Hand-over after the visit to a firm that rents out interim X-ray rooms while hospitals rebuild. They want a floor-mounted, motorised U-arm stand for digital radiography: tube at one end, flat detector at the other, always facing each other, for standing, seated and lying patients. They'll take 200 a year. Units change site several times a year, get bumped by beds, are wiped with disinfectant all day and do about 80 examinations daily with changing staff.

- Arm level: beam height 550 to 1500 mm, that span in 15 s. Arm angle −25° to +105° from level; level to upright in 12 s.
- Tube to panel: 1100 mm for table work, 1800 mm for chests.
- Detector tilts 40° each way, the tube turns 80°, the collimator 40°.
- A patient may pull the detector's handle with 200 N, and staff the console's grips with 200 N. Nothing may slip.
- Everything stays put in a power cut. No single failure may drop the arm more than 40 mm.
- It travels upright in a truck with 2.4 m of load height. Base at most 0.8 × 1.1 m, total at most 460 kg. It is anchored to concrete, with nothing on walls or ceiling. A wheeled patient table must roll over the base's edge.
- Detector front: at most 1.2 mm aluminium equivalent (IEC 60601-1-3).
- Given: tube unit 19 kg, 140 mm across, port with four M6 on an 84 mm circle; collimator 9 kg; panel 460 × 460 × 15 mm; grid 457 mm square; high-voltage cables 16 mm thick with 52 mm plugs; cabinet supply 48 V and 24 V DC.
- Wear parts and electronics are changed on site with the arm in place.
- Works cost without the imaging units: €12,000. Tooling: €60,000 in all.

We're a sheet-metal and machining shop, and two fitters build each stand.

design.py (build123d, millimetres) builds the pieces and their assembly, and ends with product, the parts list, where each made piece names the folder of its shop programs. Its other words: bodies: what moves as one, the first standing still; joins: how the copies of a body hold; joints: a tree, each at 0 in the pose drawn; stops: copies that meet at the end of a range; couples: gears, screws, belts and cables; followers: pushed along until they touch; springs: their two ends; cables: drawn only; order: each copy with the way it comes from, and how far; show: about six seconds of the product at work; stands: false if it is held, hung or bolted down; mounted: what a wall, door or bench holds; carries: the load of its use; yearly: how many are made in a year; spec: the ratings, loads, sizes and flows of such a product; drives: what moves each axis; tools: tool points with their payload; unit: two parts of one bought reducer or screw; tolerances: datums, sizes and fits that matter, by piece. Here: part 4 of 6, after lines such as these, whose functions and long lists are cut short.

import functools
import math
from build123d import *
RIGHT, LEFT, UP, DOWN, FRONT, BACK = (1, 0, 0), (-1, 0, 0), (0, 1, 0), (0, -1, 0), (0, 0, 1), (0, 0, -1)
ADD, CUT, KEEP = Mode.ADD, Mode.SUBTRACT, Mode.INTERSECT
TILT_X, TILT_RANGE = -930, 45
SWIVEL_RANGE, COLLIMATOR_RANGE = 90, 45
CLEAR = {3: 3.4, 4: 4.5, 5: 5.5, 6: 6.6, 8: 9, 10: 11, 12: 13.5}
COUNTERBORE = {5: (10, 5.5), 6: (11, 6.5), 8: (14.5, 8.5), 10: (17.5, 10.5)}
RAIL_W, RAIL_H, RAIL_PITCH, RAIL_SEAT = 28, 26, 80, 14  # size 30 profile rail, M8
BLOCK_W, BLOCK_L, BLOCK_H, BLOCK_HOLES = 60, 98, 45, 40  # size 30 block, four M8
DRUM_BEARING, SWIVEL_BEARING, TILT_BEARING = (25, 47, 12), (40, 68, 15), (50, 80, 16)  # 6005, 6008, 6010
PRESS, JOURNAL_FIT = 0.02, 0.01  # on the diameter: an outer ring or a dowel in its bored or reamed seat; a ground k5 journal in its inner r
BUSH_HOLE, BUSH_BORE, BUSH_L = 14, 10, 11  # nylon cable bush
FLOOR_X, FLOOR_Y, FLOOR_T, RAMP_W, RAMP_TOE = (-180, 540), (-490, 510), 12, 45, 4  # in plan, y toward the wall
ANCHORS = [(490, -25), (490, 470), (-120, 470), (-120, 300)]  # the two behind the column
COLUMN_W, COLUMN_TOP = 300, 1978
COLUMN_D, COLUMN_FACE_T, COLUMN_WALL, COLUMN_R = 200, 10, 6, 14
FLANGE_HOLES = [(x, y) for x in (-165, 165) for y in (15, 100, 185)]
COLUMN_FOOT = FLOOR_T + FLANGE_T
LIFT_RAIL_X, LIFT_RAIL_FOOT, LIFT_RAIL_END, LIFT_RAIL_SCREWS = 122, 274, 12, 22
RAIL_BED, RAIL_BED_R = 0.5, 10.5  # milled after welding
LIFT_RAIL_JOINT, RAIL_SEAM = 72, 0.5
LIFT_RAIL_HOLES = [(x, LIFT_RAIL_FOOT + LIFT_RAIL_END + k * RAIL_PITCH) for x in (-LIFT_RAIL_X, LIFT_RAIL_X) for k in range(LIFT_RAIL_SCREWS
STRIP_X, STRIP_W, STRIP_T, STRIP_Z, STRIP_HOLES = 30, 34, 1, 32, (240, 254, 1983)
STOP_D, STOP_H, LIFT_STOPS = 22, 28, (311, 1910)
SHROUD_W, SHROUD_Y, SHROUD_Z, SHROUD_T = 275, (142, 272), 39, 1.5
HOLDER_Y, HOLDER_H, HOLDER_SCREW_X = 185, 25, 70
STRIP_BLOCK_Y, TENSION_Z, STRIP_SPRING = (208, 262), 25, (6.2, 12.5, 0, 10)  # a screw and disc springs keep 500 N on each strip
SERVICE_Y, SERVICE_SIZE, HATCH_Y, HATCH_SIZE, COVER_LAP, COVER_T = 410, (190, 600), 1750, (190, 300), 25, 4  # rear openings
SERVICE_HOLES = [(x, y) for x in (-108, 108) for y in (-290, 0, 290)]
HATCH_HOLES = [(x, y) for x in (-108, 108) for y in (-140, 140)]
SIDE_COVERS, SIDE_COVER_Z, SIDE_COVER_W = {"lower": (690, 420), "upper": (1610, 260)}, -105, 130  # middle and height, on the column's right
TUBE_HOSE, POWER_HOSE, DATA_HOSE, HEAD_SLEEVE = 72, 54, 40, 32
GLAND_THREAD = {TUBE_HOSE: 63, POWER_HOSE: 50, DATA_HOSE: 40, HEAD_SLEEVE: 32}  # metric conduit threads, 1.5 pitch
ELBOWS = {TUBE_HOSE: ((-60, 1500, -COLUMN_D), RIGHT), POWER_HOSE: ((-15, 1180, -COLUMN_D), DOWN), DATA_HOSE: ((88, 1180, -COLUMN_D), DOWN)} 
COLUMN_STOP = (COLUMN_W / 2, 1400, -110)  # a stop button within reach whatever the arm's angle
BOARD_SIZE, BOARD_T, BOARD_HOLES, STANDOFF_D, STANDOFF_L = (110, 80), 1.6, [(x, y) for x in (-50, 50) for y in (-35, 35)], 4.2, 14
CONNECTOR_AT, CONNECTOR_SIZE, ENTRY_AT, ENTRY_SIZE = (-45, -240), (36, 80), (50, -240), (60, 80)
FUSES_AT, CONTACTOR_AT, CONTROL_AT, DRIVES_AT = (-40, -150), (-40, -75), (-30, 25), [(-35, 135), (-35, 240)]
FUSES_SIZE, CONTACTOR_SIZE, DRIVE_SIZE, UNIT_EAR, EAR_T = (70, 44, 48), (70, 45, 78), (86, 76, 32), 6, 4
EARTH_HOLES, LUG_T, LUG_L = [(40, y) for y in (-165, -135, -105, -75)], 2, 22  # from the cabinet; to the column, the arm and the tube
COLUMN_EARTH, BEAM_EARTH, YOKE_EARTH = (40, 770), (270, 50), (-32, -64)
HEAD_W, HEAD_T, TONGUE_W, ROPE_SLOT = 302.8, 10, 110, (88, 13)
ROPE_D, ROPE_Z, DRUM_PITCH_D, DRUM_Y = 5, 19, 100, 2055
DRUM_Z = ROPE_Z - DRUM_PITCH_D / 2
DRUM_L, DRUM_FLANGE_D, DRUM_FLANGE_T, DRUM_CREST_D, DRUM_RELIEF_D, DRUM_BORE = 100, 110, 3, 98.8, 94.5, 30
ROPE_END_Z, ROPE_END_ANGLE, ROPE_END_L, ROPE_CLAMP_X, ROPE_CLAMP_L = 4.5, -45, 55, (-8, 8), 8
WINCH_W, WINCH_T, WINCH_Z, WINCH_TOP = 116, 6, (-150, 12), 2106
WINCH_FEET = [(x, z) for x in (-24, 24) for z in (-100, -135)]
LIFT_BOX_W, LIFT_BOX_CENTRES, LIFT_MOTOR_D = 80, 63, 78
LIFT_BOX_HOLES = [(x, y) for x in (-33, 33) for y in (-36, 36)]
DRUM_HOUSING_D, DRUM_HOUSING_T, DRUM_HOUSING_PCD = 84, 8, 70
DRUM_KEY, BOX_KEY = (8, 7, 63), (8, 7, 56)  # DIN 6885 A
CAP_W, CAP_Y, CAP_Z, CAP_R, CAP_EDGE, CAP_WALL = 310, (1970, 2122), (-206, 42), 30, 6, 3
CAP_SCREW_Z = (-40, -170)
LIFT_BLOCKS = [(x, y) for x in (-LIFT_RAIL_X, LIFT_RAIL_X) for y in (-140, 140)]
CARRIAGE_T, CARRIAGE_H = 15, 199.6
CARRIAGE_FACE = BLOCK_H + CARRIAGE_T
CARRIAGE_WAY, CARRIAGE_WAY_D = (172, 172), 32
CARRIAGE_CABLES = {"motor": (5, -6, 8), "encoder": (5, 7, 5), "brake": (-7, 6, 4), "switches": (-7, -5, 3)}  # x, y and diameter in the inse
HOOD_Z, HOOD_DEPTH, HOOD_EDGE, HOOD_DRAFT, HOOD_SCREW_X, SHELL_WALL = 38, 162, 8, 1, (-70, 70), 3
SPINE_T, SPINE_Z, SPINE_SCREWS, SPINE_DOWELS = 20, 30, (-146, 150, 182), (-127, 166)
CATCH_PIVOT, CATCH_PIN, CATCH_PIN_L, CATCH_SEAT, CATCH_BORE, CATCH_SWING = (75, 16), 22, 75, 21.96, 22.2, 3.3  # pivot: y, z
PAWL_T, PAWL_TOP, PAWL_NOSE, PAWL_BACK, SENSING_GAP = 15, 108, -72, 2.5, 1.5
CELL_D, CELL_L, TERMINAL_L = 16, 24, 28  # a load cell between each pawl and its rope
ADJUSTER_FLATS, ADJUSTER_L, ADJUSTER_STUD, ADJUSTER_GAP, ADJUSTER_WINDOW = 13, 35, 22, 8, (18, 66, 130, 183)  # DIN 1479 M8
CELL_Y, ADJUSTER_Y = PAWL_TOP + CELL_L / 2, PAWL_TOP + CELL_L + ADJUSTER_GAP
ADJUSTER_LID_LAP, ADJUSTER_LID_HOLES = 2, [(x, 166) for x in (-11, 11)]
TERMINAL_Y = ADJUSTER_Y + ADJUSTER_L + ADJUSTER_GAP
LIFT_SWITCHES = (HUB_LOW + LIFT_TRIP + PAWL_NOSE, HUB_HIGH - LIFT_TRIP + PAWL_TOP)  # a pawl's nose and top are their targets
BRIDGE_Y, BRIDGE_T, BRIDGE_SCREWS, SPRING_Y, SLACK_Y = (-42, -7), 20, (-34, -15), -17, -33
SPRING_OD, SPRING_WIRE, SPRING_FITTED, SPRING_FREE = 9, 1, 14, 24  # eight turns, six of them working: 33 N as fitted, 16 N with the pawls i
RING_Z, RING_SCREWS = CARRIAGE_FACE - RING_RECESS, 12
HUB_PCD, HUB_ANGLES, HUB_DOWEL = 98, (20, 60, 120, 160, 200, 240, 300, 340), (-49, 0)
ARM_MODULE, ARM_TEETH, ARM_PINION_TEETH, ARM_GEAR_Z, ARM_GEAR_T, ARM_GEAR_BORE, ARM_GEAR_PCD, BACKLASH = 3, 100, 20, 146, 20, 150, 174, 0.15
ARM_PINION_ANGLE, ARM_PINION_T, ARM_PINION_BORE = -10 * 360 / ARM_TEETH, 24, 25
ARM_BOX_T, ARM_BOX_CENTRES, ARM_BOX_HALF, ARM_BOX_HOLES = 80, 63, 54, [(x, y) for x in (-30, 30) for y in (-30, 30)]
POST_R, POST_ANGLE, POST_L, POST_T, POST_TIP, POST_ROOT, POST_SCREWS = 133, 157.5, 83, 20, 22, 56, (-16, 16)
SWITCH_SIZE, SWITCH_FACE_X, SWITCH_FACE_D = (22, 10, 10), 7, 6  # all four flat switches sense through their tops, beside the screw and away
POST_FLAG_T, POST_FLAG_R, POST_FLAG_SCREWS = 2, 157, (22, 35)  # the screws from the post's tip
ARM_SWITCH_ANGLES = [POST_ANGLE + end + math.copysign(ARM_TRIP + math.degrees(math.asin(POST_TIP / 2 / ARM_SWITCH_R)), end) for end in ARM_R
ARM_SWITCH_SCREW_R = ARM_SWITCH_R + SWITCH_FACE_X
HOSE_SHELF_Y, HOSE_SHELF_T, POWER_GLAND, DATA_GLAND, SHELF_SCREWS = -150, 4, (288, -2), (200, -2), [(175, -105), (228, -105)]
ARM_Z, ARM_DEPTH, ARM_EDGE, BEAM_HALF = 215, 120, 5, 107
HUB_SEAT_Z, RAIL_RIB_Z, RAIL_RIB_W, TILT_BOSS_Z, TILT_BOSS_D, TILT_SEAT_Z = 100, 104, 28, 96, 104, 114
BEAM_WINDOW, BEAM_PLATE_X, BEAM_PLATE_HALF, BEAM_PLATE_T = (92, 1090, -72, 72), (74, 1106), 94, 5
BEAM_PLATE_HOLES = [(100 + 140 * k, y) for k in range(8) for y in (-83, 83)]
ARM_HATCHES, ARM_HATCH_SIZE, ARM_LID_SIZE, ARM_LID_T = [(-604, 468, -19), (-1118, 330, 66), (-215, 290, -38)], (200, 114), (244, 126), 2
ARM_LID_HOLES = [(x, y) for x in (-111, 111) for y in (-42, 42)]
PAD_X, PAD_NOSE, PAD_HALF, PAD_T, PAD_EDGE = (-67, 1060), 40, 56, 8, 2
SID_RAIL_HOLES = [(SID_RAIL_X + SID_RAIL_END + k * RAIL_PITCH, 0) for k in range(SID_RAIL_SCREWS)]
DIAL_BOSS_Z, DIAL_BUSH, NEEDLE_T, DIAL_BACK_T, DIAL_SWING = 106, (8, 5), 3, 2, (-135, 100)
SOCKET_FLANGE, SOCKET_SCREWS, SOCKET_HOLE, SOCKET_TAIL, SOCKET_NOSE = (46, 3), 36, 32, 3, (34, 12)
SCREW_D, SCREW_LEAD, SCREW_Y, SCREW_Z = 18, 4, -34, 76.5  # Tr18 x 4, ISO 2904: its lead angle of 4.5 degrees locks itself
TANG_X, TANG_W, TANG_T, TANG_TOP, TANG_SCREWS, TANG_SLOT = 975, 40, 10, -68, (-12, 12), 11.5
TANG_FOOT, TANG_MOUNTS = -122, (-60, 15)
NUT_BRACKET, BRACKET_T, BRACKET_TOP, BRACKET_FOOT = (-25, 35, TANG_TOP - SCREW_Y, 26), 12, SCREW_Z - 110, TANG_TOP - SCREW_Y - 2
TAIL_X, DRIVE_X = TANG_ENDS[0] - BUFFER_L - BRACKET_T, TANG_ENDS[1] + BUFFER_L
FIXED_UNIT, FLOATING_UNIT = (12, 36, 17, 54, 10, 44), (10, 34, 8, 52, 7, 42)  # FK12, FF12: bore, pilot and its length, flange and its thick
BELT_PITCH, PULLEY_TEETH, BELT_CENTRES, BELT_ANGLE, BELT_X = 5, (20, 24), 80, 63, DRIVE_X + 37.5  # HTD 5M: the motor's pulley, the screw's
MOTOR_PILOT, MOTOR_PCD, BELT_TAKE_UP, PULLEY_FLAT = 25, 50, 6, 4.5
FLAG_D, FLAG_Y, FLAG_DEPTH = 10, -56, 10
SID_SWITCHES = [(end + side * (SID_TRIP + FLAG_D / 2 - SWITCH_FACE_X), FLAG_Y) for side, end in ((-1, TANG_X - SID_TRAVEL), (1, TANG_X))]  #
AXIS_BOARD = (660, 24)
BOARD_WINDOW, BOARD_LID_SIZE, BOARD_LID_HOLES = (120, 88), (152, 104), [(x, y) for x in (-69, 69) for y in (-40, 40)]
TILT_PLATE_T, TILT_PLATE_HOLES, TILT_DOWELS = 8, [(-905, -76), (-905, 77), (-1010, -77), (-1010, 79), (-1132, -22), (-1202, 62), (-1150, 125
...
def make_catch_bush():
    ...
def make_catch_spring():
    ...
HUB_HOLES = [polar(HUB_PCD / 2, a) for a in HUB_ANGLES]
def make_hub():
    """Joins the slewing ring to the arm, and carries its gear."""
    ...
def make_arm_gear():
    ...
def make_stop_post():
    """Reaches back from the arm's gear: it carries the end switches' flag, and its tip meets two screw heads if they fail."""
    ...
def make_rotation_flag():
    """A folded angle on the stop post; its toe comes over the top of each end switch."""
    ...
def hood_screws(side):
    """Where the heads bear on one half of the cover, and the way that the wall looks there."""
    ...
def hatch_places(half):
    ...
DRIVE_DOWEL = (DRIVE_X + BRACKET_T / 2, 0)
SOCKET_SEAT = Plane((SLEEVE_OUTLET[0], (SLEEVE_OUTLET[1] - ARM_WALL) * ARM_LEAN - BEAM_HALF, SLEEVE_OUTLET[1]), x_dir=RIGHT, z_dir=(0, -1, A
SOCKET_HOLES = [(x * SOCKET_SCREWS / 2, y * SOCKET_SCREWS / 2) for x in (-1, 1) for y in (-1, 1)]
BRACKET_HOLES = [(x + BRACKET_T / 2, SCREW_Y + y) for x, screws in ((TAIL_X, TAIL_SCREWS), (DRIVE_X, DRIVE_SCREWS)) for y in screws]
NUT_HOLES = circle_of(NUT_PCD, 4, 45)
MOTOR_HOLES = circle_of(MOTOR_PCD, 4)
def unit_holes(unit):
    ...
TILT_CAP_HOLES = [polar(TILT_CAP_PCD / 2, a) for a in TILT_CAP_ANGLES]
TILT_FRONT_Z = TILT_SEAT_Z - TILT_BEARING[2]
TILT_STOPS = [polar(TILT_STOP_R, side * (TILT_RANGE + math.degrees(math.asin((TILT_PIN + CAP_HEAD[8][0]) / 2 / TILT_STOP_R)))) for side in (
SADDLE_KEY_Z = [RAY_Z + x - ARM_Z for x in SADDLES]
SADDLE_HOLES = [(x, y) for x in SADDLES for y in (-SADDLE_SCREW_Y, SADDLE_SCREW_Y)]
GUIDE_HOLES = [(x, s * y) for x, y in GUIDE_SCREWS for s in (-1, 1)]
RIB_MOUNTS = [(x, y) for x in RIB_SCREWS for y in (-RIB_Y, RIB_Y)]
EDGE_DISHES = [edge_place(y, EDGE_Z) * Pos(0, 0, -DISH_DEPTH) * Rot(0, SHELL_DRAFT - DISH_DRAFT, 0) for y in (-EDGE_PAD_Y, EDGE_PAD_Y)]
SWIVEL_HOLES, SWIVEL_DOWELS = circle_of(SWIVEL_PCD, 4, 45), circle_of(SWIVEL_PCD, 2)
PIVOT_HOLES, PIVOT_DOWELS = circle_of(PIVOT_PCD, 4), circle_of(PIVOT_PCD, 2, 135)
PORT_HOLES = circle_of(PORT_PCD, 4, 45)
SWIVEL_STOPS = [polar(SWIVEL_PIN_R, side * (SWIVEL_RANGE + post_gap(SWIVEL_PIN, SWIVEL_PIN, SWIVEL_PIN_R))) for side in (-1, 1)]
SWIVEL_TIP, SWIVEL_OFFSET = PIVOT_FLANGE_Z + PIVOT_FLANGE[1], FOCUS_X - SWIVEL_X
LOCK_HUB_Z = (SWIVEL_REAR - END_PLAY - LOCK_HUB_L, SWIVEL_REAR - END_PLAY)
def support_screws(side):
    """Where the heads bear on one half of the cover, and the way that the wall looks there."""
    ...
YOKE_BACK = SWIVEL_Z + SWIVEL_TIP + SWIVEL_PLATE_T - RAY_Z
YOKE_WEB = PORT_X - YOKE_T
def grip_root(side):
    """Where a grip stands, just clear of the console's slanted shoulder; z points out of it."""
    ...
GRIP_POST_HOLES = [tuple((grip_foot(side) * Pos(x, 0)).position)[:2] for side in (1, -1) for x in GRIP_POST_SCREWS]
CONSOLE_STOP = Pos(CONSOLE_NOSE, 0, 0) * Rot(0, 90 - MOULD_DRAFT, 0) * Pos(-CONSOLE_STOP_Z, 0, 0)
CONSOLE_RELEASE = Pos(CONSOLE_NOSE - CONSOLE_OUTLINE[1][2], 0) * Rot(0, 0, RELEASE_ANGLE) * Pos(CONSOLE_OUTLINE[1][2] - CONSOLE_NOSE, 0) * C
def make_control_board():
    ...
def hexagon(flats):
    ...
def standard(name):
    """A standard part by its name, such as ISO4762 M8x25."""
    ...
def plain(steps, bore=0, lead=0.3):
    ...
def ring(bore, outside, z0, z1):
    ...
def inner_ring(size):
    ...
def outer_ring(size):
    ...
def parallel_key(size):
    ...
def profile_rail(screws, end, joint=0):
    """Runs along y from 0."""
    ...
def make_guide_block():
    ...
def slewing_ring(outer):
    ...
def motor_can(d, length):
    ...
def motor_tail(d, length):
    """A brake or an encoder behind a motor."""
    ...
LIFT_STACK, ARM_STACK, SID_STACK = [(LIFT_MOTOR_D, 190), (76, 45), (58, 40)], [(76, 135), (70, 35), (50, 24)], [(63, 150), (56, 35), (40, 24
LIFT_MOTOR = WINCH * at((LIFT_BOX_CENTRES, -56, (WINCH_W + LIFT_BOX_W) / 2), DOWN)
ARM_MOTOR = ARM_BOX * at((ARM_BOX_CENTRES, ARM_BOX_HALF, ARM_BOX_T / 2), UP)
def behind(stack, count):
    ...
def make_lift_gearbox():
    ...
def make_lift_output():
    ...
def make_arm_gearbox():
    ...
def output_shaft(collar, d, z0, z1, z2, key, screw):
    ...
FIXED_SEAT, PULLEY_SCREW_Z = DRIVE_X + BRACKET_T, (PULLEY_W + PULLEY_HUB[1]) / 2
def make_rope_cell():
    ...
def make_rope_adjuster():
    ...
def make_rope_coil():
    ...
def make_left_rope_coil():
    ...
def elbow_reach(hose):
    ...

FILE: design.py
def conduit_elbow(hose):
    """Its flange lies on z = 0; the hose leaves toward -y."""
    reach, wall = elbow_reach(hose), disc(hose + 8) - disc(hose + 1)
    with BuildPart() as part:
        slab(disc(hose + 42) - disc(hose + 1), 0, 5)
        revolve(Pos(0, 0, 5) * wall, Axis((0, -reach, 5), RIGHT), 90)
        slab(Pos(0, reach + 5) * wall, reach, reach + 30, ADD, PLAN)
        holes(on(elbow_ears(hose), 5), CLEAR[5], 5)
    return part.part


GLAND_L, GLAND_TAIL = 30, 12


def conduit_gland(hose):
    thread = GLAND_THREAD[hose]
    with BuildPart() as part:
        slab(disc(thread), -GLAND_TAIL, 0)
        slab(hexagon(hose + 5), 0, 8)
        turned([(0, 8), (hose / 2 + 4, 8), (hose / 2 + 4, GLAND_L, 3), (0, GLAND_L)])
        holes([(0, 0, GLAND_L)], thread - 6, GLAND_L + GLAND_TAIL, head=(hose + 1, GLAND_L - 8))
    return part.part


def make_power_gland():
    """Grips its hose by a band, which two screws in front draw shut."""
    thread, r = GLAND_THREAD[POWER_HOSE], POWER_HOSE / 2 + 5
    with BuildPart() as part:
        turned(sleeve(0, [(thread, -GLAND_TAIL, 0), (2 * r, 0, GLAND_L)]))
        for x in (-2, 10):
            block(x, x + 3, r - 4, r + 8, 1, GLAND_L - 1)
        for z in (7, GLAND_L - 7):
            turned(sleeve(0, [(7, -3, 0), (4, 0, 18)]), ADD, at((-2, r + 4, z), RIGHT))
        holes([(0, 0, GLAND_L)], thread - 6, GLAND_L + GLAND_TAIL, head=(POWER_HOSE + 1, GLAND_L - 8))
    return part.part


def make_console_post():
    """A hexagon spacer with an M4 stud."""
    with BuildPart() as part:
        slab(hexagon(7), 0, CONSOLE_BOSS_Z)
        slab(disc(4), CONSOLE_BOSS_Z, CONSOLE_BOSS_Z + 7)
        holes([(0, 0, 0)], 4, 10, BACK)
    return part.part


def lock_nut(thread, sheath=0):
    with BuildPart() as part:
        slab(hexagon(thread + 7) - disc(thread), 0, 5)
        if sheath:
            slab(disc(thread + 5) - disc(thread + 1), -sheath, 0)
    return part.part


def make_cable_bush():
    return plain([(BUSH_HOLE + 4, -2, 0), (BUSH_HOLE + 0.08, 0, BUSH_L)], BUSH_BORE)


def cable_insert(d, length, ways):
    """Grips each cable in a hole of its own size."""
    with BuildPart() as part:
        turned(sleeve(0, [(d + 0.04, 0, length)], 1))
        for x, y, size in ways:
            holes([(x, y, length)], size, length)
    return part.part


def make_earth_lug():
    """With its toothed washer; the wire leaves along +x."""
    with BuildPart() as part:
        slab(slot(LUG_L + 5, 10, (LUG_L - 5) / 2), 0, LUG_T)
        block(LUG_L - 12, LUG_L, -3.5, 3.5, 0, 7)
        holes([(0, 0, LUG_T)], CLEAR[4], LUG_T)
    return part.part


def plunger_body(d, length, ball):
    """The ball stands out of its end at z = 0."""
    with BuildPart() as part:
        turned(sleeve(0, [(d, 0, length)], 0.1 * d))
        holes([(0, 0, 0)], ball + 0.1, length - d / 2, BACK)
    return part.part


def steel_ball(d):
    with BuildPart() as part:
        Sphere(d / 2)
    return part.part


def panel_unit(size, fins=0):
    """A contactor, fuse block or servo drive on two ears."""
    w, h, t = size
    with BuildPart() as part:
        slab(centred((w + 4 * UNIT_EAR, 16), 3), 0, EAR_T)
        slab(centred((w, h), 2), 0, t)
        for side in (-1, 1):
            block(-w / 2, w / 2, side * h / 2, side * (h / 2 - 11), t - 14, t, CUT)  # terminal steps
        if fins:
            slab([centred((4, h), 0, (k - (fins - 1) / 2) * 9) for k in range(fins)], t - 10, t, CUT)
        holes(on(unit_ears((0, 0), size), EAR_T), CLEAR[4], EAR_T)
    return part.part


ENTRY_HOLES = [(0, 24, 16), (0, 0, 16), (0, -24, 9)]


def bulkhead(size, ways=()):
    """Sits outside the service cover, z = 0, and reaches through it."""
    w, h = size
    with BuildPart() as part:
        slab(centred((w + 8, h + 28), 4), 0, EAR_T)
        slab(centred((w - 1, h - 1), 3), -12, 14 if ways else 30)
        if not ways:
            slab(centred((w - 7, h - 7), 2), 14, 30, CUT)
            slab([disc(2.5, x, y) for x in (-8, 0, 8) for y in range(-28, 29, 14)], 14, 26)
        for x, y, d in ways:
            holes([(x, y, 14)], d, 26)
        holes(on(bulkhead_ears((0, 0), size), EAR_T), CLEAR[4], EAR_T)
    return part.part


def make_stop_button():
    with BuildPart() as part:
        turned([(0, -32), (7.5, -32), (7.5, -12), (8, -12), (8, 0), (12, 0), (12, 5), (8, 7), (8, 12), (16, 14), (16, 21, 5), (0, 22)])
    return part.part


def make_push_button():
    with BuildPart() as part:
        turned([(0, -32), (7.5, -32), (7.5, -12), (8, -12), (8, 0), (10, 0), (10, 2), (7, 2), (7, 4, 1), (0, 4)])
    return part.part


LEVER_STUD, LEVER_TURN = 120, 90


def make_clamp_lever():
    """Its shoulder is at z = 0; the handle leans away from the arm toward +y."""
    with BuildPart() as part:
        turned(sleeve(0, [(10, -LEVER_STUD, 0), (17, 0, 16), (21, 16, 38)], 1.5))
        turned([(0, 0), (6, 0), (6, 150, 4), (0, 150)], ADD, Pos(0, 0, 28) * Rot(-72, 0, 0))
    return part.part


def make_swivel_lock():
    d, length = LOCK_SIZE
    with BuildPart() as part:
        turned(sleeve(46.2, [(d, -length, 0)], 1))
        holes(on(circle_of(LOCK_PCD, 3, 90), -length), CLEAR[5], length, BACK, head=(9, 6))
    return part.part


def make_lock_hub():
    with BuildPart() as part:
        add(ring(LOCK_BORE, 46, *LOCK_HUB_Z))
        slab(keyway(LOCK_BORE, SWIVEL_KEY), *LOCK_HUB_Z, CUT)
    return part.part


def make_flat_panel():
    with BuildPart() as part:
        slab(centred((PANEL_SIZE, PANEL_SIZE), 8), 0, PANEL_T)
        holes(on(PANEL_HOLES, 0), 4, 8, BACK)
    return part.part


def square_plate(size, t):
    with BuildPart() as part:
        slab(centred((size, size), 4), 0, t)
    return part.part


def make_edge_pad():
    with BuildPart() as part:
        slab(slot(*EDGE_PAD, 0, 0, 90), 0, 1.2)
    return part.part


def make_edge_window():
    with BuildPart() as part:
        slab(centred((13, 20), 1), 0, 1)
        slab(disc(7.9), -8, 0)
    return part.part


def make_console_key():
    with BuildPart() as part:
        slab(centred((12, 12), 0.5), 0, 7)
        turned([(0, 7), (KEY_D / 2, 7), (KEY_D / 2, 16, 1.5), (0, 16.5)])
    return part.part


def make_tube_housing():
    """Lead-lined and oil-filled; the port looks along -x, the two high-voltage sockets lie behind."""
    half = TUBE_HALF - TUBE_CAP
    with BuildPart() as part:
        slab(disc(TUBE_D), -half, half, ADD, PLAN)
        slab(disc(PORT_RING_NECK), 0, -PORT_X, ADD, SIDE)
        for y in (-HORN_Y, HORN_Y):
            turned([(0, HORN_X[0]), (HORN_D / 2, HORN_X[0], 4), (HORN_D / 2, HORN_X[1], 14), (0, HORN_X[1])], ADD, at((0, y, HORN_Z), RIGHT))
        slab(disc(TUBE_D - 30), -half, half, CUT, PLAN)
        holes([(PORT_X, 0, 0)], 44, 14, LEFT, head=(PORT_SPIGOT[0] + 0.05, PORT_SPIGOT[1] - YOKE_T + 0.5))
        holes([(PORT_X, y, z) for z, y in PORT_HOLES], 6, 14, LEFT)
    return part.part


def make_tube_cap():
    with BuildPart() as part:
        turned([(0, 0), (TUBE_D / 2 + 1, 0), (TUBE_D / 2 + 1, TUBE_CAP, 5), (0, TUBE_CAP)])
        turned([(0, 0), (2.5, 0), (2.5, 1.5, 1), (0, 1.5)], ADD, Pos(0, 0, TUBE_CAP / 2) * Rot(0, 0, -90) * at((TUBE_D / 2 + 0.5, 0, 0), RIGHT))
    return part.part


def make_tube_plug():
    return plain([(52, 0, 10), (30, 10, 26), (22, 26, PLUG_L)], 0, 1.5)


def make_tube_insert():
    """The vacuum insert with its anode disc and stator, along z."""
    half = TUBE_HALF - TUBE_CAP
    with BuildPart() as part:
        turned([(0, -half), (22, -half), (22, -150), (55, -150), (55, -80), (24, -80), (24, -60), (50, -45, 8), (50, 50, 8), (28, 75), (28, 130), (12, 130), (12, half), (0, half)])
        turned([(7, -55), (20, -55), (46, -40), (46, 46), (24, 70), (0, 70), (0, 4), (20, 4), (38, -2), (38, -10), (7, -10)], CUT)
    return part.part


def make_collimator_case():
    (x0, x1), ((b0, b1), high, face) = COLLIMATOR_X, CONTROL_BOX
    with BuildPart() as part:
        block(x0, x1, -COLLIMATOR_Y, COLLIMATOR_Y, -COLLIMATOR_Z, COLLIMATOR_Z)
        fillet(part.edges(), 5)
        with BuildPart():
            slab(outline([(b0, COLLIMATOR_Z - 8), (b1, COLLIMATOR_Z - 8), (b1, face), (b0 + 12, face), (b0, face - 22)]), -high, high, ADD, PLAN)
            fillet(edges(), 4)
        slab(disc(COLLAR_D) - disc(PORT_RING_D), -x1, -YOKE_WEB + 1, ADD, SIDE)
        block(x0 + 8, x1 - 8, 8 - COLLIMATOR_Y, COLLIMATOR_Y - 8, 8 - COLLIMATOR_Z, COLLIMATOR_Z - 8, CUT)
        slab(disc(PORT_BORE), -x1, 8 - x1, CUT, SIDE)
        slab(centred((156, 148)), -x0 - 8, -x0, CUT, SIDE)
        block(b0 - 5, b0 + 8, -2, 2, COLLIMATOR_Z + 2, face - 14)  # the tab of the tape measure
        block(b0 - 1, b0 + 8, 72, 79, COLLIMATOR_Z + 12, face - 18, CUT)  # the line laser's window
        slab([disc(7, COLLIMATOR_Z + 6, y) for y in (-55, 55)], -b0 - 1, 1.5 - b0, ADD, SIDE)  # the screws of the control box
        ends = [polar(COLLAR_PIN_R, 180 + side * COLLIMATOR_RANGE) for side in (-1, 1)]
        slab(((disc(2 * COLLAR_PIN_R + 6.1) - disc(2 * COLLAR_PIN_R - 6.1)) & outline([(0, 0), *((3 * x, 3 * y) for x, y in ends)])).face(), -YOKE_WEB, 7 - YOKE_WEB, CUT, SIDE)
        slab([disc(6.1, *p) for p in ends], -YOKE_WEB, 7 - YOKE_WEB, CUT, SIDE)
        for place in COLLAR_SCREWS + RETAINERS:
            slab(disc(8), 0, COLLAR_SCREW_L, CUT, place)
        for place in RETAINERS:
            slab(disc(RETAINER_SEAT[0]), COLLAR_REACH - RETAINER_SEAT[1], COLLAR_SCREW_L, CUT, place)
        for x, z, d, high in [(*LAMP_COVER, 4), *((*p, 8, 2.5) for p in UNDERSIDE_SCREWS)]:
            turned([(0, 0), (d / 2, 0), (d / 2, high, 2), (0, high)], ADD, at((x, -COLLIMATOR_Y, z), DOWN))
    return part.part


COLLAR_SCREW_L, COLLAR_NOSE = 21, 5
CONE_R = PORT_RING_NECK / 2 + YOKE_WEB - COLLAR_SCREW_X - PORT_CONE_Z  # where a screw's axis meets the port ring's cone
COLLAR_REACH = COLLAR_D / 2 - CONE_R
COLLAR_SCREWS, RETAINERS = ([Rot(angle, 0, 0) * Pos(COLLAR_SCREW_X, 0, CONE_R) for angle in angles] for angles in (PLUNGER_ANGLES, RETAINER_ANGLES))


def make_collar_screw():
    """A spring plunger, from the point of its cone: the two draw the collimator against the thrust washer, and it turns at about 5 N m."""
    with BuildPart() as part:
        turned([(0, 0), (2.5, 2.5), (2.5, COLLAR_NOSE), (3.4, COLLAR_NOSE), (4, COLLAR_NOSE + 0.6), (4, COLLAR_SCREW_L), (0, COLLAR_SCREW_L)])
        slab(hexagon(4), COLLAR_SCREW_L - 3, COLLAR_SCREW_L, CUT)
    return part.part


def make_retaining_screw():
    """From the apex of its cone. Its point stands 4 behind the port ring's rim; it is set just free and locked, so that the collimator can't lift."""
    r = RETAINER_TIP / 2
    with BuildPart() as part:
        turned([(0, r), (r, r), (4, 4), (4, r + RETAINER_L), (0, r + RETAINER_L)])
        slab(hexagon(4), r + RETAINER_L - 4, r + RETAINER_L, CUT)
    return part.part


def lead_gland(d):
    """A domed gland for a lead of diameter d."""
    with BuildPart() as part:
        slab(hexagon(d + 8), 0, 4)
        turned([(0, 4), (d / 2 + 3.5, 4), (d / 2 + 3.5, LEAD_GLAND_L, 3), (0, LEAD_GLAND_L)])
    return part.part


def make_collimator_shutters():
    """Two pairs of lead blades, the mirror and the lamp."""
    y, z = COLLIMATOR_Y - 8, COLLIMATOR_Z - 8
    with BuildPart() as part:
        for side in (-1, 1):
            block(-262, -259, side * 48, side * y, -z, z)
            block(-259, -256, -y, y, side * 48, side * z)
        slab(slot(90, 3, -190, 0, 45), -y, y, ADD, PLAN)
        block(-256, -180, y - 4, y, -z, z)
        slab(disc(16, -190, -80), -y, 0, ADD, PLAN)
    return part.part


def make_collimator_bezel():
    with BuildPart() as part:
        slab(centred((208, 194), 4) - centred((156, 148)), 0, 3)
        for x, y in [(x, y) for x in (-94, 94) for y in (-86, 86)]:
            turned([(0, 3), (7, 3), (7, 6, 2.5), (0, 6)], ADD, Pos(x, y))
    return part.part


def make_collimator_window():
    with BuildPart() as part:
        slab(centred((156, 148)), 0, 2)
        slab([centred((156, 1)), centred((1, 148))], 1.6, 2, CUT)  # cross hairs
    return part.part


def make_collimator_panel():
    with BuildPart() as part:
        block(-228, -118, -86, 86, 0, 1, r=1)
        slab([tick(*polar(r, a, KNOB_X, y), 7, a) for y in (-KNOB_Y, KNOB_Y) for r in (21, 31) for a in range(105, 256, 25)], 0.6, 1, CUT)
    return part.part


def make_collimator_knob():
    with BuildPart() as part:
        turned([(0, 0), (16, 0), (14, 26, 3), (0, 26)])
        slab([disc(4, *p) for p in circle_of(32, 12, 15)], 4, 26, CUT)
        slab(slot(30, 8, -20), 0.5, 2.5)  # pointer
    return part.part


def make_lamp_button():
    with BuildPart() as part:
        slab(centred((13, 13), 1.5), 0, 4)
    return part.part


# ---- Where the standard parts go: name, (standard, body, places)
def spots(frame, points, way=FRONT):
    return [frame * at(p, way) for p in points]


def sides(frame, x, points):
    """Places on the faces at +x and -x, for points (y, z)."""
    return [frame * at((side * x, y, z), way) for side, way in ((1, RIGHT), (-1, LEFT)) for y, z in points]


FLOOR = Location()
HEAD_TOP = COLUMN_TOP + HEAD_T
HATCH = VIEW * Pos(0, HATCH_Y, -COLUMN_D)
TENSIONERS = spots(VIEW, [(x, HOLDER_Y - HOLDER_H / 2, TENSION_Z) for x in (-STRIP_X, STRIP_X)], DOWN)
ADJUSTERS = spots(HUB, [(x, ADJUSTER_Y, ROPE_Z) for x in (-STRIP_X, STRIP_X)], UP)
ARM_SOCKET = ARM * SOCKET_SEAT.location
ARM_PLUG = ARM_SOCKET * Pos(0, 0, SOCKET_FLANGE[1])
LIDS = [ARM * place for half in ("arch", "beam") for place in hatch_places(half)]
ARM_SWITCHES = [HUB * Pos(*polar(ARM_SWITCH_SCREW_R, a), CARRIAGE_FACE) * Rot(0, 0, a + 180) for a in ARM_SWITCH_ANGLES]
BEAM_SWITCHES = [ARM * Pos(*p) * Rot(0, 0, a) for p, a in zip(SID_SWITCHES, (180, 0))]
SWITCH_SEAT = Pos(0, 0, SWITCH_SIZE[2] - 4.5)
AXIS_BOARD_Z, CONTROL_BOARD_Z = STANDOFF_L - BEAM_PLATE_T - ARM_LID_T, STANDOFF_L - COVER_T
BOARD_LID = ARM * Pos(*AXIS_BOARD, -BEAM_PLATE_T)
SERVICE_LUGS = [SERVICE * Pos(*p) for p in EARTH_HOLES]
COLUMN_LUG = VIEW * Pos(*COLUMN_EARTH, COLUMN_WALL - COLUMN_D) * Rot(0, 0, -90)
BEAM_LUG, YOKE_LUG = ARM * Pos(*BEAM_EARTH) * Rot(0, 0, 180), FOCUS * at((*YOKE_EARTH, YOKE_BACK), BACK, DOWN)
CONSOLE_SEAT = YOKE_FRONT - YOKE_T
AXIS_BOARD_HOLES = moved(BOARD_HOLES, *AXIS_BOARD)
ARM_PINION_Z = ARM_GEAR_Z - 2 - CARRIAGE_FACE
NUT = SCREW * Pos(0, 0, TANG_X)
FIXED_END, FLOATING_END = SCREW * Pos(0, 0, FIXED_SEAT), SCREW * at((0, 0, TAIL_X), BACK)
MOTOR_PULLEY, SCREW_PULLEY = SID_MOTOR * Pos(0, 0, DRIVE_X - BELT_X), SCREW * Pos(0, 0, BELT_X)
SWIVEL_PLATE = FOCUS * Pos(0, 0, YOKE_BACK - SWIVEL_PLATE_T)
NECK = HUB * Pos(TILT_X, 0, 0)
HANDLE = DETECTOR_BACK * Pos(0, 0, REAR_SHELL_H + HANDLE_D / 2)
RAIL_FOOT = ARM_DEPTH + PAD_T
FRAME_BACK, FRAME_FACE = FRAME_Z
WIDE_WASHER = (6.4, 18, 0, 1.6)  # ISO 7093, under screws that bear on plastic

# Screws, set screws and studs in the winch and on every moving link are set with medium thread lock
STANDARD = {
    "Anchor": ("ROD M12x50", "stand", spots(FLOOR, on(ANCHORS, 50))),  # what stands above the floor, of a stud bonded 110 deep
    "Anchor washer": ("ISO7089 M12", "stand", spots(FLOOR, on(ANCHORS, FLOOR_T))),
    "Anchor nut": ("ISO4032 M12", "stand", spots(FLOOR, on(ANCHORS, FLOOR_T + 2.5))),
    "Foot screw": ("ISO4762 M10x25", "stand", spots(FLOOR, on(FLANGE_HOLES, COLUMN_FOOT))),
    "Elbow screw": ("ISO4762 M5x12", "stand", [VIEW * elbow_place(hose) * Pos(*p, 5) for hose in ELBOWS for p in elbow_ears(hose)]),
    "Lift switch nut": ("ISO4035 M8x1", "stand", spots(VIEW, [(STRIP_X, y, -COLUMN_FACE_T) for y in LIFT_SWITCHES], BACK)),
    "Slack switch nut": ("ISO4035 M8x1", "carriage", spots(HUB, [(0, SLACK_Y, BLOCK_H)])),
    "Lift rail screw": ("ISO4762 M8x25", "stand", spots(VIEW, on(LIFT_RAIL_HOLES, RAIL_SEAT - RAIL_BED))),
    "Holder screw": ("ISO4762 M8x35", "stand", spots(VIEW, [(x, HOLDER_Y, STRIP_Z - COUNTERBORE[8][1]) for x in (-HOLDER_SCREW_X, HOLDER_SCREW_X)])),
    "Lift stop screw": ("ISO4762 M8x30", "stand", spots(VIEW, [(0, y, STOP_H - COUNTERBORE[8][1]) for y in LIFT_STOPS])),

    "Strip screw": ("ISO7380 M4x10", "stand", spots(VIEW, [(x, y, STRIP_Z + STRIP_T) for x in (-STRIP_X, STRIP_X) for y in STRIP_HOLES])),
    "Tension screw": ("ISO4762 M6x60", "stand", [place * Pos(0, 0, STRIP_SPRING[3]) for place in TENSIONERS]),
    "Shroud screw": ("ISO7380 M4x10", "stand", sides(VIEW, SHROUD_W / 2, [(HOLDER_Y, STRIP_Z / 2)])),
    "Winch screw": ("ISO4762 M8x16", "stand", spots(VIEW, [(x, HEAD_TOP + WINCH_T, z) for x, z in WINCH_FEET], UP)),
    "Lift gearbox screw": ("ISO4762 M6x80", "stand", spots(WINCH, on(LIFT_BOX_HOLES, WINCH_W / 2 + LIFT_BOX_W - COUNTERBORE[6][1]))),
    "Drum housing screw": ("ISO4762 M5x14", "stand", spots(WINCH, on(circle_of(DRUM_HOUSING_PCD, 4, 45), -WINCH_W / 2 - DRUM_HOUSING_T), BACK)),
    "Drum set screw": ("ISO4026 M6x16", "drum", spots(WINCH, [(0, DRUM_BORE / 2 + 16, 0)], UP)),
    "Rope set screw": ("ISO4026 M6x8", "drum", spots(WINCH, [(x, ROPE_END[1] - ROPE_D / 2 - ROPE_CLAMP_L + 0.05, z) for x, z in ROPE_CLAMPS], DOWN)),
    "Keeper screw": ("ISO4762 M6x20", "stand", spots(WINCH, on(KEEPER_HOLES, -WINCH_W / 2), BACK)),
    "Drum shaft screw": ("ISO7380 M8x20", "drum", [WINCH * Pos(0, 0, WINCH_W / 2 + LIFT_BOX_W + 3)]),
    "Cap screw": ("ISO7380 M4x12", "stand", sides(VIEW, CAP_SCREW_X, [(CAP_Y[0] + CAP_SCREW_Y, z) for z in CAP_SCREW_Z])),
    "Rear cover screw": ("ISO7380 M5x10", "stand", spots(SERVICE, on(SERVICE_HOLES, -COVER_T), BACK) + spots(HATCH, on(HATCH_HOLES, -COVER_T), BACK)),
    "Side cover screw": ("ISO7380 M5x10", "stand", [VIEW * side_place(name) * Pos(*p, COVER_T) for name in SIDE_COVERS for p in side_holes(name)]),
    "Unit screw": ("ISO4762 M4x8", "stand", spots(SERVICE, on(SERVICE_UNIT_HOLES, EAR_T)) + spots(SERVICE, on(BULKHEAD_HOLES, -COVER_T - EAR_T), BACK)),
    "Earth screw": ("ISO7380 M4x6", "stand", [place * Pos(0, 0, LUG_T) for place in (*SERVICE_LUGS, COLUMN_LUG)]),
    "Beam earth screw": ("ISO7380 M4x6", "arm", [BEAM_LUG * Pos(0, 0, LUG_T)]),
    "Yoke earth screw": ("ISO7380 M4x8", "head", [YOKE_LUG * Pos(0, 0, LUG_T)]),
    "Control standoff": ("STANDOFF M3x14", "stand", spots(SERVICE, on(moved(BOARD_HOLES, *CONTROL_AT), -COVER_T))),
    "Control board screw": ("ISO7380 M3x8", "stand", spots(SERVICE, on(moved(BOARD_HOLES, *CONTROL_AT), CONTROL_BOARD_Z + BOARD_T))),
    "Lift block screw": ("ISO4762 M8x16", "carriage", spots(HUB, on(block_holes(LIFT_BLOCKS), CARRIAGE_FACE - COUNTERBORE[8][1]))),
    "Spine screw": ("ISO4762 M8x18", "carriage", spots(HUB, [(0, y, CARRIAGE_FACE - COUNTERBORE[8][1]) for y in SPINE_SCREWS])),
    "Spine dowel": ("ISO8734 10x30", "carriage", spots(HUB, [(0, y, BLOCK_H - 16) for y in SPINE_DOWELS])),
    "Bridge screw": ("ISO4762 M6x25", "catch", sides(HUB, STRIP_X + PAWL_T / 2, [(y, SPINE_Z - BRIDGE_T / 2) for y in BRIDGE_SCREWS])),
    "Adjuster nut": ("ISO4035 M8", "catch", [place * at((0, 0, 0), BACK) for place in ADJUSTERS]),
    "Adjuster lid screw": ("ISO7380 M4x10", "carriage", spots(HUB, on(ADJUSTER_LID_HOLES, CARRIAGE_FACE + ARM_LID_T))),
    "Outer ring screw": ("ISO4762 M8x30", "carriage", spots(HUB, on(ring_holes(True), BLOCK_H), BACK)),
    "Inner ring screw": ("ISO4762 M8x45", "arm", spots(HUB, on(ring_holes(False), RING_Z), BACK)),
    "Arm stop screw": ("ISO4762 M10x12", "carriage", spots(HUB, on(ARM_STOPS, CARRIAGE_FACE))),
    "Carriage switch screw": ("ISO4762 M4x14", "carriage", [place * SWITCH_SEAT for place in ARM_SWITCHES]),
    "Shelf screw": ("ISO4762 M6x16", "carriage", spots(HUB, on(SHELF_SCREWS, BLOCK_H - HOSE_SHELF_T), BACK)),
    "Arm gearbox screw": ("ISO4762 M8x80", "carriage", spots(ARM_BOX, on(ARM_BOX_HOLES, ARM_BOX_T - 12))),
    "Arm pinion screw": ("ISO4762 M8x20", "arm pinion", [ARM_PINION * Pos(0, 0, ARM_PINION_Z + ARM_PINION_T + 3)]),
    "Gear screw": ("ISO4762 M8x30", "arm", spots(HUB, on(circle_of(ARM_GEAR_PCD, 8, 22.5), ARM_GEAR_Z + ARM_GEAR_T))),
    "Post screw": ("ISO4762 M10x35", "arm", spots(HUB, on(POST_HOLES, ARM_GEAR_Z + ARM_GEAR_T))),
    "Flag screw": ("ISO7380 M4x10", "arm", spots(POST, [(POST_T / 2 + POST_FLAG_T, 0, z) for z in POST_FLAG_SCREWS], RIGHT)),
    "Carriage cover screw": ("ISO7380 M4x12", "carriage", [HUB * Pos(0, 0, HOOD_Z) * at(place, way) for side in (1, -1) for place, way in hood_screws(side)]),
    "Hub dowel": ("ISO2338 8x28", "arm", spots(ARM, on([HUB_DOWEL], HUB_SEAT_Z - 14))),
    "Hub screw": ("ISO4762 M10x30", "arm", spots(ARM, on(HUB_HOLES, ARM_DEPTH - COUNTERBORE[10][1]))),
    "Socket screw": ("ISO4762 M4x10", "arm", spots(ARM_SOCKET, on(SOCKET_HOLES, SOCKET_FLANGE[1]))),
    "SID rail screw": ("ISO4762 M8x35", "arm", spots(ARM, on(SID_RAIL_HOLES, RAIL_FOOT + RAIL_SEAT))),
    "Dial screw": ("ISO4762 M4x14", "arm", spots(DIAL, [(0, 0, -DIAL_BACK_T)], BACK)),
    "Lid screw": ("ISO7380 M4x10", "arm", [s for lid in LIDS for s in spots(lid, on(ARM_LID_HOLES, -ARM_LID_T), BACK)]),
    "Beam plate screw": ("ISO7380 M5x12", "arm", spots(ARM, on(BEAM_PLATE_HOLES, -BEAM_PLATE_T), BACK)),
    "Bracket screw": ("ISO7380 M6x16", "arm", spots(ARM, on(BRACKET_HOLES, -BEAM_PLATE_T), BACK)),
    "Drive dowel": ("ISO2338 6x24", "arm", spots(ARM, on([DRIVE_DOWEL], SCREW_Z - BRACKET_TOP - 15))),
    "Fixed unit screw": ("ISO4762 M4x16", "arm", spots(FIXED_END, on(unit_holes(FIXED_UNIT), FIXED_UNIT[4] - 4))),
    "Floating unit screw": ("ISO4762 M4x14", "arm", spots(FLOATING_END, on(unit_holes(FLOATING_UNIT), FLOATING_UNIT[4] - 4))),
    "SID motor screw": ("ISO4762 M5x20", "arm", spots(SID_MOTOR, on(MOTOR_HOLES, -BRACKET_T), BACK)),
    "Motor pulley screw": ("ISO4026 M4x6", "motor pulley", spots(MOTOR_PULLEY, [(PULLEY_FLAT + 6, 0, PULLEY_SCREW_Z)], RIGHT)),
    "Screw pulley screw": ("ISO4026 M4x6", "lead screw", spots(SCREW_PULLEY, [(PULLEY_FLAT + 6, 0, PULLEY_SCREW_Z)], RIGHT)),
    "Nut screw": ("ISO4762 M5x50", "slide", spots(NUT, on(NUT_HOLES, -TANG_W / 2), BACK)),
    "SID flag": ("ISO2338 10x40", "slide", spots(NUT, [(NUT_BRACKET[1] - FLAG_DEPTH, FLAG_Y - SCREW_Y, 0)], RIGHT)),
    "Arm switch screw": ("ISO4762 M4x10", "arm", [place * SWITCH_SEAT for place in BEAM_SWITCHES]),
    "Axis standoff": ("STANDOFF M3x14", "arm", spots(ARM, on(AXIS_BOARD_HOLES, AXIS_BOARD_Z - STANDOFF_L))),
    "Board lid screw": ("ISO7380 M4x8", "arm", spots(BOARD_LID, on(BOARD_LID_HOLES, -ARM_LID_T), BACK)),
    "Axis board screw": ("ISO7380 M3x8", "arm", spots(ARM, on(AXIS_BOARD_HOLES, AXIS_BOARD_Z + BOARD_T))),
    "Tilt dowel": ("ISO2338 6x16", "arm", spots(ARM, on(TILT_DOWELS, -TILT_PLATE_T))),
    "Tilt plate screw": ("ISO7380 M6x16", "arm", spots(ARM, on(TILT_PLATE_HOLES, -TILT_PLATE_T), BACK)),
    "Tilt cap screw": ("ISO4762 M5x25", "arm", spots(TILT, on(TILT_CAP_HOLES, 8 - TILT_PLATE_T - TILT_CAP_T), BACK)),
    "Tilt stop screw": ("ISO4762 M8x12", "arm", spots(TILT, on(TILT_STOPS, 0))),
    "Tilt pin": ("ISO8734 10x40", "detector", spots(TILT, [(SPINDLE_BODY / 2 - TILT_PIN_DEPTH, 0, TILT_PIN_Z)], RIGHT)),
    "Tilt clamp screw": ("ISO4762 M8x50", "arm", spots(TILT, on(CLAMP_MOUNTS, CLAMP_Z[0]), BACK)),
    "Drag screw": ("ISO4762 M8x65", "arm", spots(TILT, [(LEVER_X, -CLAMP_HALF - DRAG_SPRING[3], DRAG_Z)], DOWN)),
    "Saddle screw": ("ISO10642 M8x25", "detector", spots(DETECTOR, on(SADDLE_HOLES, FRAME_FACE))),
    "Saddle set screw": ("ISO4026 M8x12", "detector", spots(TILT, [(-SPINDLE_NOSE / 2 - 12, 0, z) for z in SADDLE_KEY_Z], LEFT)),
    "Spacer screw": ("ISO10642 M6x20", "detector", spots(DETECTOR, on(SPACERS, FRAME_FACE))),
    "Rib screw": ("ISO10642 M6x20", "detector", spots(DETECTOR, on(RIB_MOUNTS, FRAME_FACE))),
    "Panel screw": ("ISO4762 M4x14", "detector", spots(DETECTOR, on(PANEL_HOLES, FRAME_BACK), BACK)),
    "Frame screw": ("ISO4762 M4x18", "detector", spots(DETECTOR, on(GUIDE_HOLES + SHELL_POSTS, FRAME_BACK), BACK)),
    "Terminal screw": ("ISO4762 M4x10", "detector", spots(DETECTOR_BACK, on(unit_ears(TERMINALS_AT, TERMINALS_SIZE), EAR_T - FRAME_BACK))),
    "Rear shell screw": ("ISO7380 M6x16", "detector", spots(DETECTOR_BACK, on(SPACERS[4:], REAR_SHELL_H + WIDE_WASHER[3]))),
    "Handle screw": ("ISO7380 M6x40", "detector", spots(HANDLE, on(SPACERS[:4], HANDLE_D / 2))),
    "Tray grip screw": ("TAPPING 2.9x9.5", "tray", spots(DETECTOR, on(GRIP_SCREWS, TRAY_Z), BACK)),
    "Neck screw": ("TAPPING 4.2x19", "detector", spots(NECK, [(NECK_SEAT, y, z) for y, z in NECK_SCREWS], RIGHT)),
    "SID block screw": ("ISO4762 M8x16", "slide", spots(HUB, on(block_holes(SID_BLOCKS), SWIVEL_Z - COUNTERBORE[8][1]))),
    "Tang screw": ("ISO4762 M6x25", "slide", spots(HUB, [(TANG_X + x, TANG_FOOT, SLIDE_Z + SLIDE_T / 2) for x in TANG_MOUNTS], DOWN)),
    "Tang bolt": ("ISO4762 M5x65", "slide", spots(ARM, [(TANG_X + x, TANG_FOOT, SCREW_Z) for x in TANG_SCREWS], DOWN)),
    "Swivel housing screw": ("ISO4762 M8x25", "slide", spots(SWIVEL, on(SWIVEL_HOLES, SWIVEL_FLANGE[1]))),
    "Swivel dowel": ("ISO2338 8x20", "slide", spots(SWIVEL, on(SWIVEL_DOWELS, -11))),
    "Hose bracket screw": ("ISO4762 M6x16", "slide", spots(HUB, on(HOSE_BRACKET_SCREWS, SWIVEL_Z + HOSE_BRACKET_T))),
    "Swivel stop pin": ("ISO8734 10x24", "slide", spots(SWIVEL, on(SWIVEL_STOPS, SWIVEL_L - 15))),
    "Swivel pin": ("ISO8734 10x40", "head", spots(SWIVEL, [(SWIVEL_PIN_R, 0, SWIVEL_L + 2)])),
    "Lock screw": ("ISO4762 M5x45", "slide", spots(SWIVEL, on(circle_of(LOCK_PCD, 3, 90), LOCK_ROOM[1] - LOCK_SIZE[1] + 6), BACK)),
    "Lock hub screw": ("ISO4762 M8x20", "head", spots(SWIVEL, [(0, 0, LOCK_HUB_Z[0] - 3)], BACK)),
    "Support screw": ("ISO7380 M5x12", "slide", [HUB * at(place, way) for side in (-1, 1) for place, way in support_screws(side)]),
    "Pivot dowel": ("ISO2338 8x24", "head", spots(SWIVEL, on(PIVOT_DOWELS, PIVOT_FLANGE_Z))),
    "Pivot screw": ("ISO4762 M8x22", "head", spots(SWIVEL, on(PIVOT_HOLES, SWIVEL_TIP + SWIVEL_PLATE_T - COUNTERBORE[8][1]))),
    "Yoke dowel": ("ISO2338 8x20", "head", spots(FOCUS, on(YOKE_DOWELS, YOKE_BACK - 12))),
    "Yoke screw": ("ISO4762 M8x25", "head", spots(FOCUS, on(YOKE_SCREWS, YOKE_BACK + YOKE_T))),
    "Port screw": ("ISO4762 M6x25", "head", spots(FOCUS, [(YOKE_WEB - PORT_RING_L + 10, y, z) for z, y in PORT_HOLES], LEFT)),
    "Collar pin": ("ISO2338 6x14", "head", spots(FOCUS, [(PORT_X, 0, -COLLAR_PIN_R)], LEFT)),
    "Retaining nut": ("ISO4035 M8", "collimator", [FOCUS * place * Pos(0, 0, COLLAR_REACH - RETAINER_SEAT[1]) for place in RETAINERS]),
    "Console mount screw": ("ISO7380 M5x16", "head", spots(FOCUS, on(CONSOLE_MOUNTS, CONSOLE_SEAT), BACK)),
    "Grip post screw": ("ISO7380 M5x20", "head", spots(CONSOLE, on(GRIP_POST_HOLES, -CONSOLE_BACK_T), BACK)),
    "Console insert": ("INSERT M4x8", "head", spots(CONSOLE, on(CONSOLE_BOSSES, CONSOLE_BOSS_Z), BACK)),
    "Console screw": ("ISO7380 M4x16", "head", spots(CONSOLE, on(CONSOLE_BOSSES, -CONSOLE_BACK_T), BACK)),
    "Key board screw": ("TAPPING 2.9x9.5", "head", spots(CONSOLE, on(KEY_BOARD_HOLES, KEY_BOARD_Z), BACK)),
    "Grip pin": ("ISO2338 3x10", "head", [CONSOLE * grip_root(side) * at((GRIP_PIN_X, 0, 6 - GRIP_SPIGOT[1]), BACK) for side in (1, -1)]),
    "Grip screw": ("ISO4762 M6x35", "head", [CONSOLE * grip_root(side) * at((0, 0, -GRIP_SPIGOT[1] - GRIP_POST[1]), BACK) for side in (1, -1)]),
}


def fitted(name):
    size, _, places = STANDARD[name]
    return [place * standard(size) for place in places]


SHELF_GLANDS = {hose: HUB * at((x, HOSE_SHELF_Y - HOSE_SHELF_T, z), DOWN) for hose, (x, z) in ((POWER_HOSE, POWER_GLAND), (DATA_HOSE, DATA_GLAND))}
HOSE_GLAND, SLEEVE_GLAND = (HUB * at((x, y, z), DOWN) for (x, z), y in ((HOSE_INLET, -HOSE_BRACKET_Y), (SLEEVE_INLET, TANG_FOOT)))
OUTLETS = [HUB * Pos(CABLE_OUTLET[0], y + 4, CABLE_OUTLET[1]) * PLAN for y in (HOSE_BRACKET_T / 2 - HOSE_BRACKET_Y, HOSE_BRACKET_Y - HOSE_BRACKET_T / 2)]
STOP_BUTTONS = [DETECTOR_BACK * Pos(*DETECTOR_STOP, REAR_SHELL_H), CONSOLE * CONSOLE_STOP, VIEW * at(COLUMN_STOP, RIGHT)]
RELEASE_BUTTON = CONSOLE * CONSOLE_RELEASE
EDGE_PADS = [DETECTOR_BACK * place for place in EDGE_DISHES]
TILT_BEARINGS = [TILT * Pos(0, 0, z) for z in (TILT_REAR_Z, TILT_FRONT_Z)]
SWIVEL_BEARINGS = [SWIVEL * Pos(0, 0, z) for z in (SWIVEL_REAR, SWIVEL_L - SWIVEL_BEARING[2])]
DRUM_END = WINCH * at((0, 0, -WINCH_W / 2), BACK)
COLLIMATOR_FACE = FOCUS * Pos(COLLIMATOR_X[0], 0, 0) * SIDE
LAMP_GLAND, STATOR_GLAND = FOCUS * at((LAMP_LEAD[0], -COLLIMATOR_Y, LAMP_LEAD[1]), DOWN), FOCUS * at((-TUBE_D / 2 - 1, TUBE_CAP / 2 - TUBE_HALF, 0), LEFT)
KNOBS = [FOCUS * Pos(KNOB_X, y, CONTROL_BOX[2] + 1) for y in (KNOB_Y, -KNOB_Y)]
DETENT_LIFT = (DETENT_BALL + DIMPLE_D) / 2 - DETENT_BALL / math.sqrt(2)
DETENT = SWIVEL * at((0, (SWIVEL_BEARING[0] + JOURNAL_FIT) / 2, DETENT_Z), UP)
TRAY_CATCH = DETECTOR * at((TRAY_CATCH_X, TRAY_HALF, TRAY_Z + TRAY_T / 2), UP)
LARGE_WASHERS = [ARM_PINION * Pos(0, 0, ARM_PINION_Z + ARM_PINION_T), SWIVEL * Pos(0, 0, LOCK_HUB_Z[0] - 3), WINCH * Pos(0, 0, WINCH_W / 2 + LIFT_BOX_W)]
LEVER = TILT * at((LEVER_X, LEVER_Y, LEVER_Z), DOWN)

if __name__ == "__main__":
    assembly = Compound(children=[
        FLOOR * make_floor_plate(),  # Floor plate-1
        Pos(0, 0, FLOOR_T) * make_foot_flange(),  # Foot flange-1
        VIEW * make_column_face(),  # Column face-1
        VIEW * make_column_shell(),  # Column shell-1
        VIEW * Pos(0, COLUMN_TOP) * make_head_plate(),  # Head plate-1
        *[VIEW * Pos(x, LIFT_RAIL_FOOT, -RAIL_BED) * profile_rail(LIFT_RAIL_SCREWS, LIFT_RAIL_END, LIFT_RAIL_JOINT) for x in (-LIFT_RAIL_X, LIFT_RAIL_X)],  # Lift rail
        *[VIEW * Pos(x, 0, STRIP_Z) * make_strip() for x in (-STRIP_X, STRIP_X)],  # Strip
        VIEW * Pos(0, HOLDER_Y) * make_strip_holder(),  # Strip holder-1

        *[VIEW * Pos(x, 0) * make_strip_block() for x in (-STRIP_X, STRIP_X)],  # Strip block
        *[place * ring(*STRIP_SPRING) for place in TENSIONERS],  # Strip spring
        VIEW * make_foot_shroud(),  # Foot shroud-1
        *[VIEW * Pos(0, y) * make_lift_stop() for y in LIFT_STOPS],  # Lift stop
        *[VIEW * Pos(STRIP_X, y, PAWL_BACK - RAIL_BED - SENSING_GAP) * plain([(8, -30, 0)]) for y in LIFT_SWITCHES],  # Barrel switch
        *[place * make_earth_lug() for place in (*SERVICE_LUGS, COLUMN_LUG, BEAM_LUG, YOKE_LUG)],  # Earth lug
        VIEW * elbow_place(TUBE_HOSE) * conduit_elbow(TUBE_HOSE),  # Tube hose elbow-1
        VIEW * elbow_place(POWER_HOSE) * conduit_elbow(POWER_HOSE),  # Power hose elbow-1
        VIEW * elbow_place(DATA_HOSE) * conduit_elbow(DATA_HOSE),  # Data hose elbow-1
        SERVICE * make_service_cover(),  # Service cover-1
        HATCH * make_motor_hatch(),  # Motor hatch-1
        VIEW * side_place("lower") * make_lower_side_cover(),  # Lower side cover-1
        VIEW * side_place("upper") * make_upper_side_cover(),  # Upper side cover-1
        SERVICE * at((*CONNECTOR_AT, -COVER_T), BACK) * bulkhead(CONNECTOR_SIZE),  # Base connector-1
        SERVICE * at((*ENTRY_AT, -COVER_T), BACK) * bulkhead(ENTRY_SIZE, ENTRY_HOLES),  # Cable entry-1
        SERVICE * Pos(*FUSES_AT) * panel_unit(FUSES_SIZE, 6),  # Fuse block-1
        SERVICE * Pos(*CONTACTOR_AT) * panel_unit(CONTACTOR_SIZE),  # Contactor-1
        *[SERVICE * Pos(*place) * panel_unit(DRIVE_SIZE, 8) for place in DRIVES_AT],  # Servo drive
        SERVICE * Pos(*CONTROL_AT, CONTROL_BOARD_Z) * make_control_board(),  # Control board-1
        VIEW * Pos(0, DRUM_Y, DRUM_Z) * make_gearbox_cheek(),  # Gearbox cheek-1
        VIEW * Pos(0, DRUM_Y, DRUM_Z) * make_bearing_cheek(),  # Bearing cheek-1
        WINCH * Pos(0, 0, WINCH_W / 2) * make_lift_gearbox(),  # Lift gearbox-1
        WINCH * Pos(0, 0, WINCH_W / 2) * make_lift_output(),  # Lift output-1
        LIFT_MOTOR * motor_can(*LIFT_STACK[0]),  # Lift motor-1
        LIFT_MOTOR * behind(LIFT_STACK, 1) * motor_tail(*LIFT_STACK[1]),  # Lift brake-1
        LIFT_MOTOR * behind(LIFT_STACK, 2) * motor_tail(*LIFT_STACK[2]),  # Lift encoder-1
        WINCH * make_drum(),  # Drum-1
        WINCH * make_rope_coil(),  # Rope coil-1
        WINCH * make_left_rope_coil(),  # Left rope coil-1
        *[WINCH * Pos(*p, WINCH_T - WINCH_W / 2) * make_rope_keeper() for p in KEEPER_HOLES],  # Rope keeper
        WINCH * make_drum_shaft(),  # Drum shaft-1
        WINCH * key_place(DRUM_BORE, 0) * parallel_key(DRUM_KEY),  # Drum key-1
        WINCH * key_place(DRUM_BEARING[0], BOX_KEY_Z) * parallel_key(BOX_KEY),  # Gearbox key-1
        DRUM_END * inner_ring(DRUM_BEARING),  # Drum bearing inner-1
        DRUM_END * outer_ring(DRUM_BEARING),  # Drum bearing outer-1
        DRUM_END * make_drum_housing(),  # Drum housing-1
        VIEW * Pos(0, CAP_Y[0]) * make_cap(),  # Cap-1
        *[HUB * Pos(*p) * make_guide_block() for p in LIFT_BLOCKS],  # Lift block
        HUB * Pos(0, 0, BLOCK_H) * make_carriage_plate(),  # Carriage plate-1
        HUB * Pos(0, 0, CARRIAGE_FACE) * make_adjuster_lid(),  # Adjuster lid-1
        HUB * Pos(*CARRIAGE_WAY, BLOCK_H) * cable_insert(CARRIAGE_WAY_D, CARRIAGE_T, CARRIAGE_CABLES.values()),  # Carriage insert-1
        HUB * make_spine(),  # Spine-1
        HUB * at((-CATCH_PIN_L / 2, *CATCH_PIVOT), RIGHT) * make_catch_pin(),  # Catch pin-1
        HUB * at((0, SLACK_Y, SPINE_Z), BACK) * plain([(8, -30, 0)]),  # Slack switch-1
        *[HUB * Pos(x, 0) * make_pawl() for x in (-STRIP_X, STRIP_X)],  # Pawl
        HUB * make_catch_bridge(),  # Catch bridge-1
        *[place * make_catch_bush() for place in sides(HUB, SPINE_T / 2 + 0.1, [CATCH_PIVOT])],  # Catch bush
        HUB * Pos(0, SPRING_Y, SPINE_Z - SPRING_FITTED) * make_catch_spring(),  # Catch spring-1
        *[HUB * at((x, PAWL_TOP, ROPE_Z), UP) * make_rope_cell() for x in (-STRIP_X, STRIP_X)],  # Rope cell
        *[place * make_rope_adjuster() for place in ADJUSTERS],  # Rope adjuster
        *[place * Pos(0, 0, ADJUSTER_L) * standard("ISO4035 M8") for place in ADJUSTERS],  # Terminal nut
        *[HUB * at((x, TERMINAL_Y, ROPE_Z), UP) * plain([(8, -ADJUSTER_STUD, 0), (11, 0, 6), (9, 6, TERMINAL_L)]) for x in (-STRIP_X, STRIP_X)],  # Rope terminal
        HUB * Pos(0, 0, RING_Z) * slewing_ring(True),  # Slewing ring outer-1
        HUB * Pos(0, 0, RING_Z) * slewing_ring(False),  # Slewing ring inner-1
        HUB * make_hub(),  # Hub-1
        HUB * Pos(0, 0, ARM_GEAR_Z) * make_arm_gear(),  # Arm gear-1
        POST * make_stop_post(),  # Stop post-1
        POST * make_rotation_flag(),  # Rotation flag-1
        ARM_BOX * make_arm_gearbox(),  # Arm gearbox-1
        ARM_MOTOR * motor_can(*ARM_STACK[0]),  # Arm motor-1
        ARM_MOTOR * behind(ARM_STACK, 1) * motor_tail(*ARM_STACK[1]),  # Arm brake-1
        ARM_MOTOR * behind(ARM_STACK, 2) * motor_tail(*ARM_STACK[2]),  # Arm encoder-1
        ARM_PINION * output_shaft(32, ARM_PINION_BORE, ARM_BOX_T - 29.9, ARM_PINION_Z, ARM_PINION_Z + ARM_PINION_T - 1, BOX_KEY, 8),  # Arm output-1
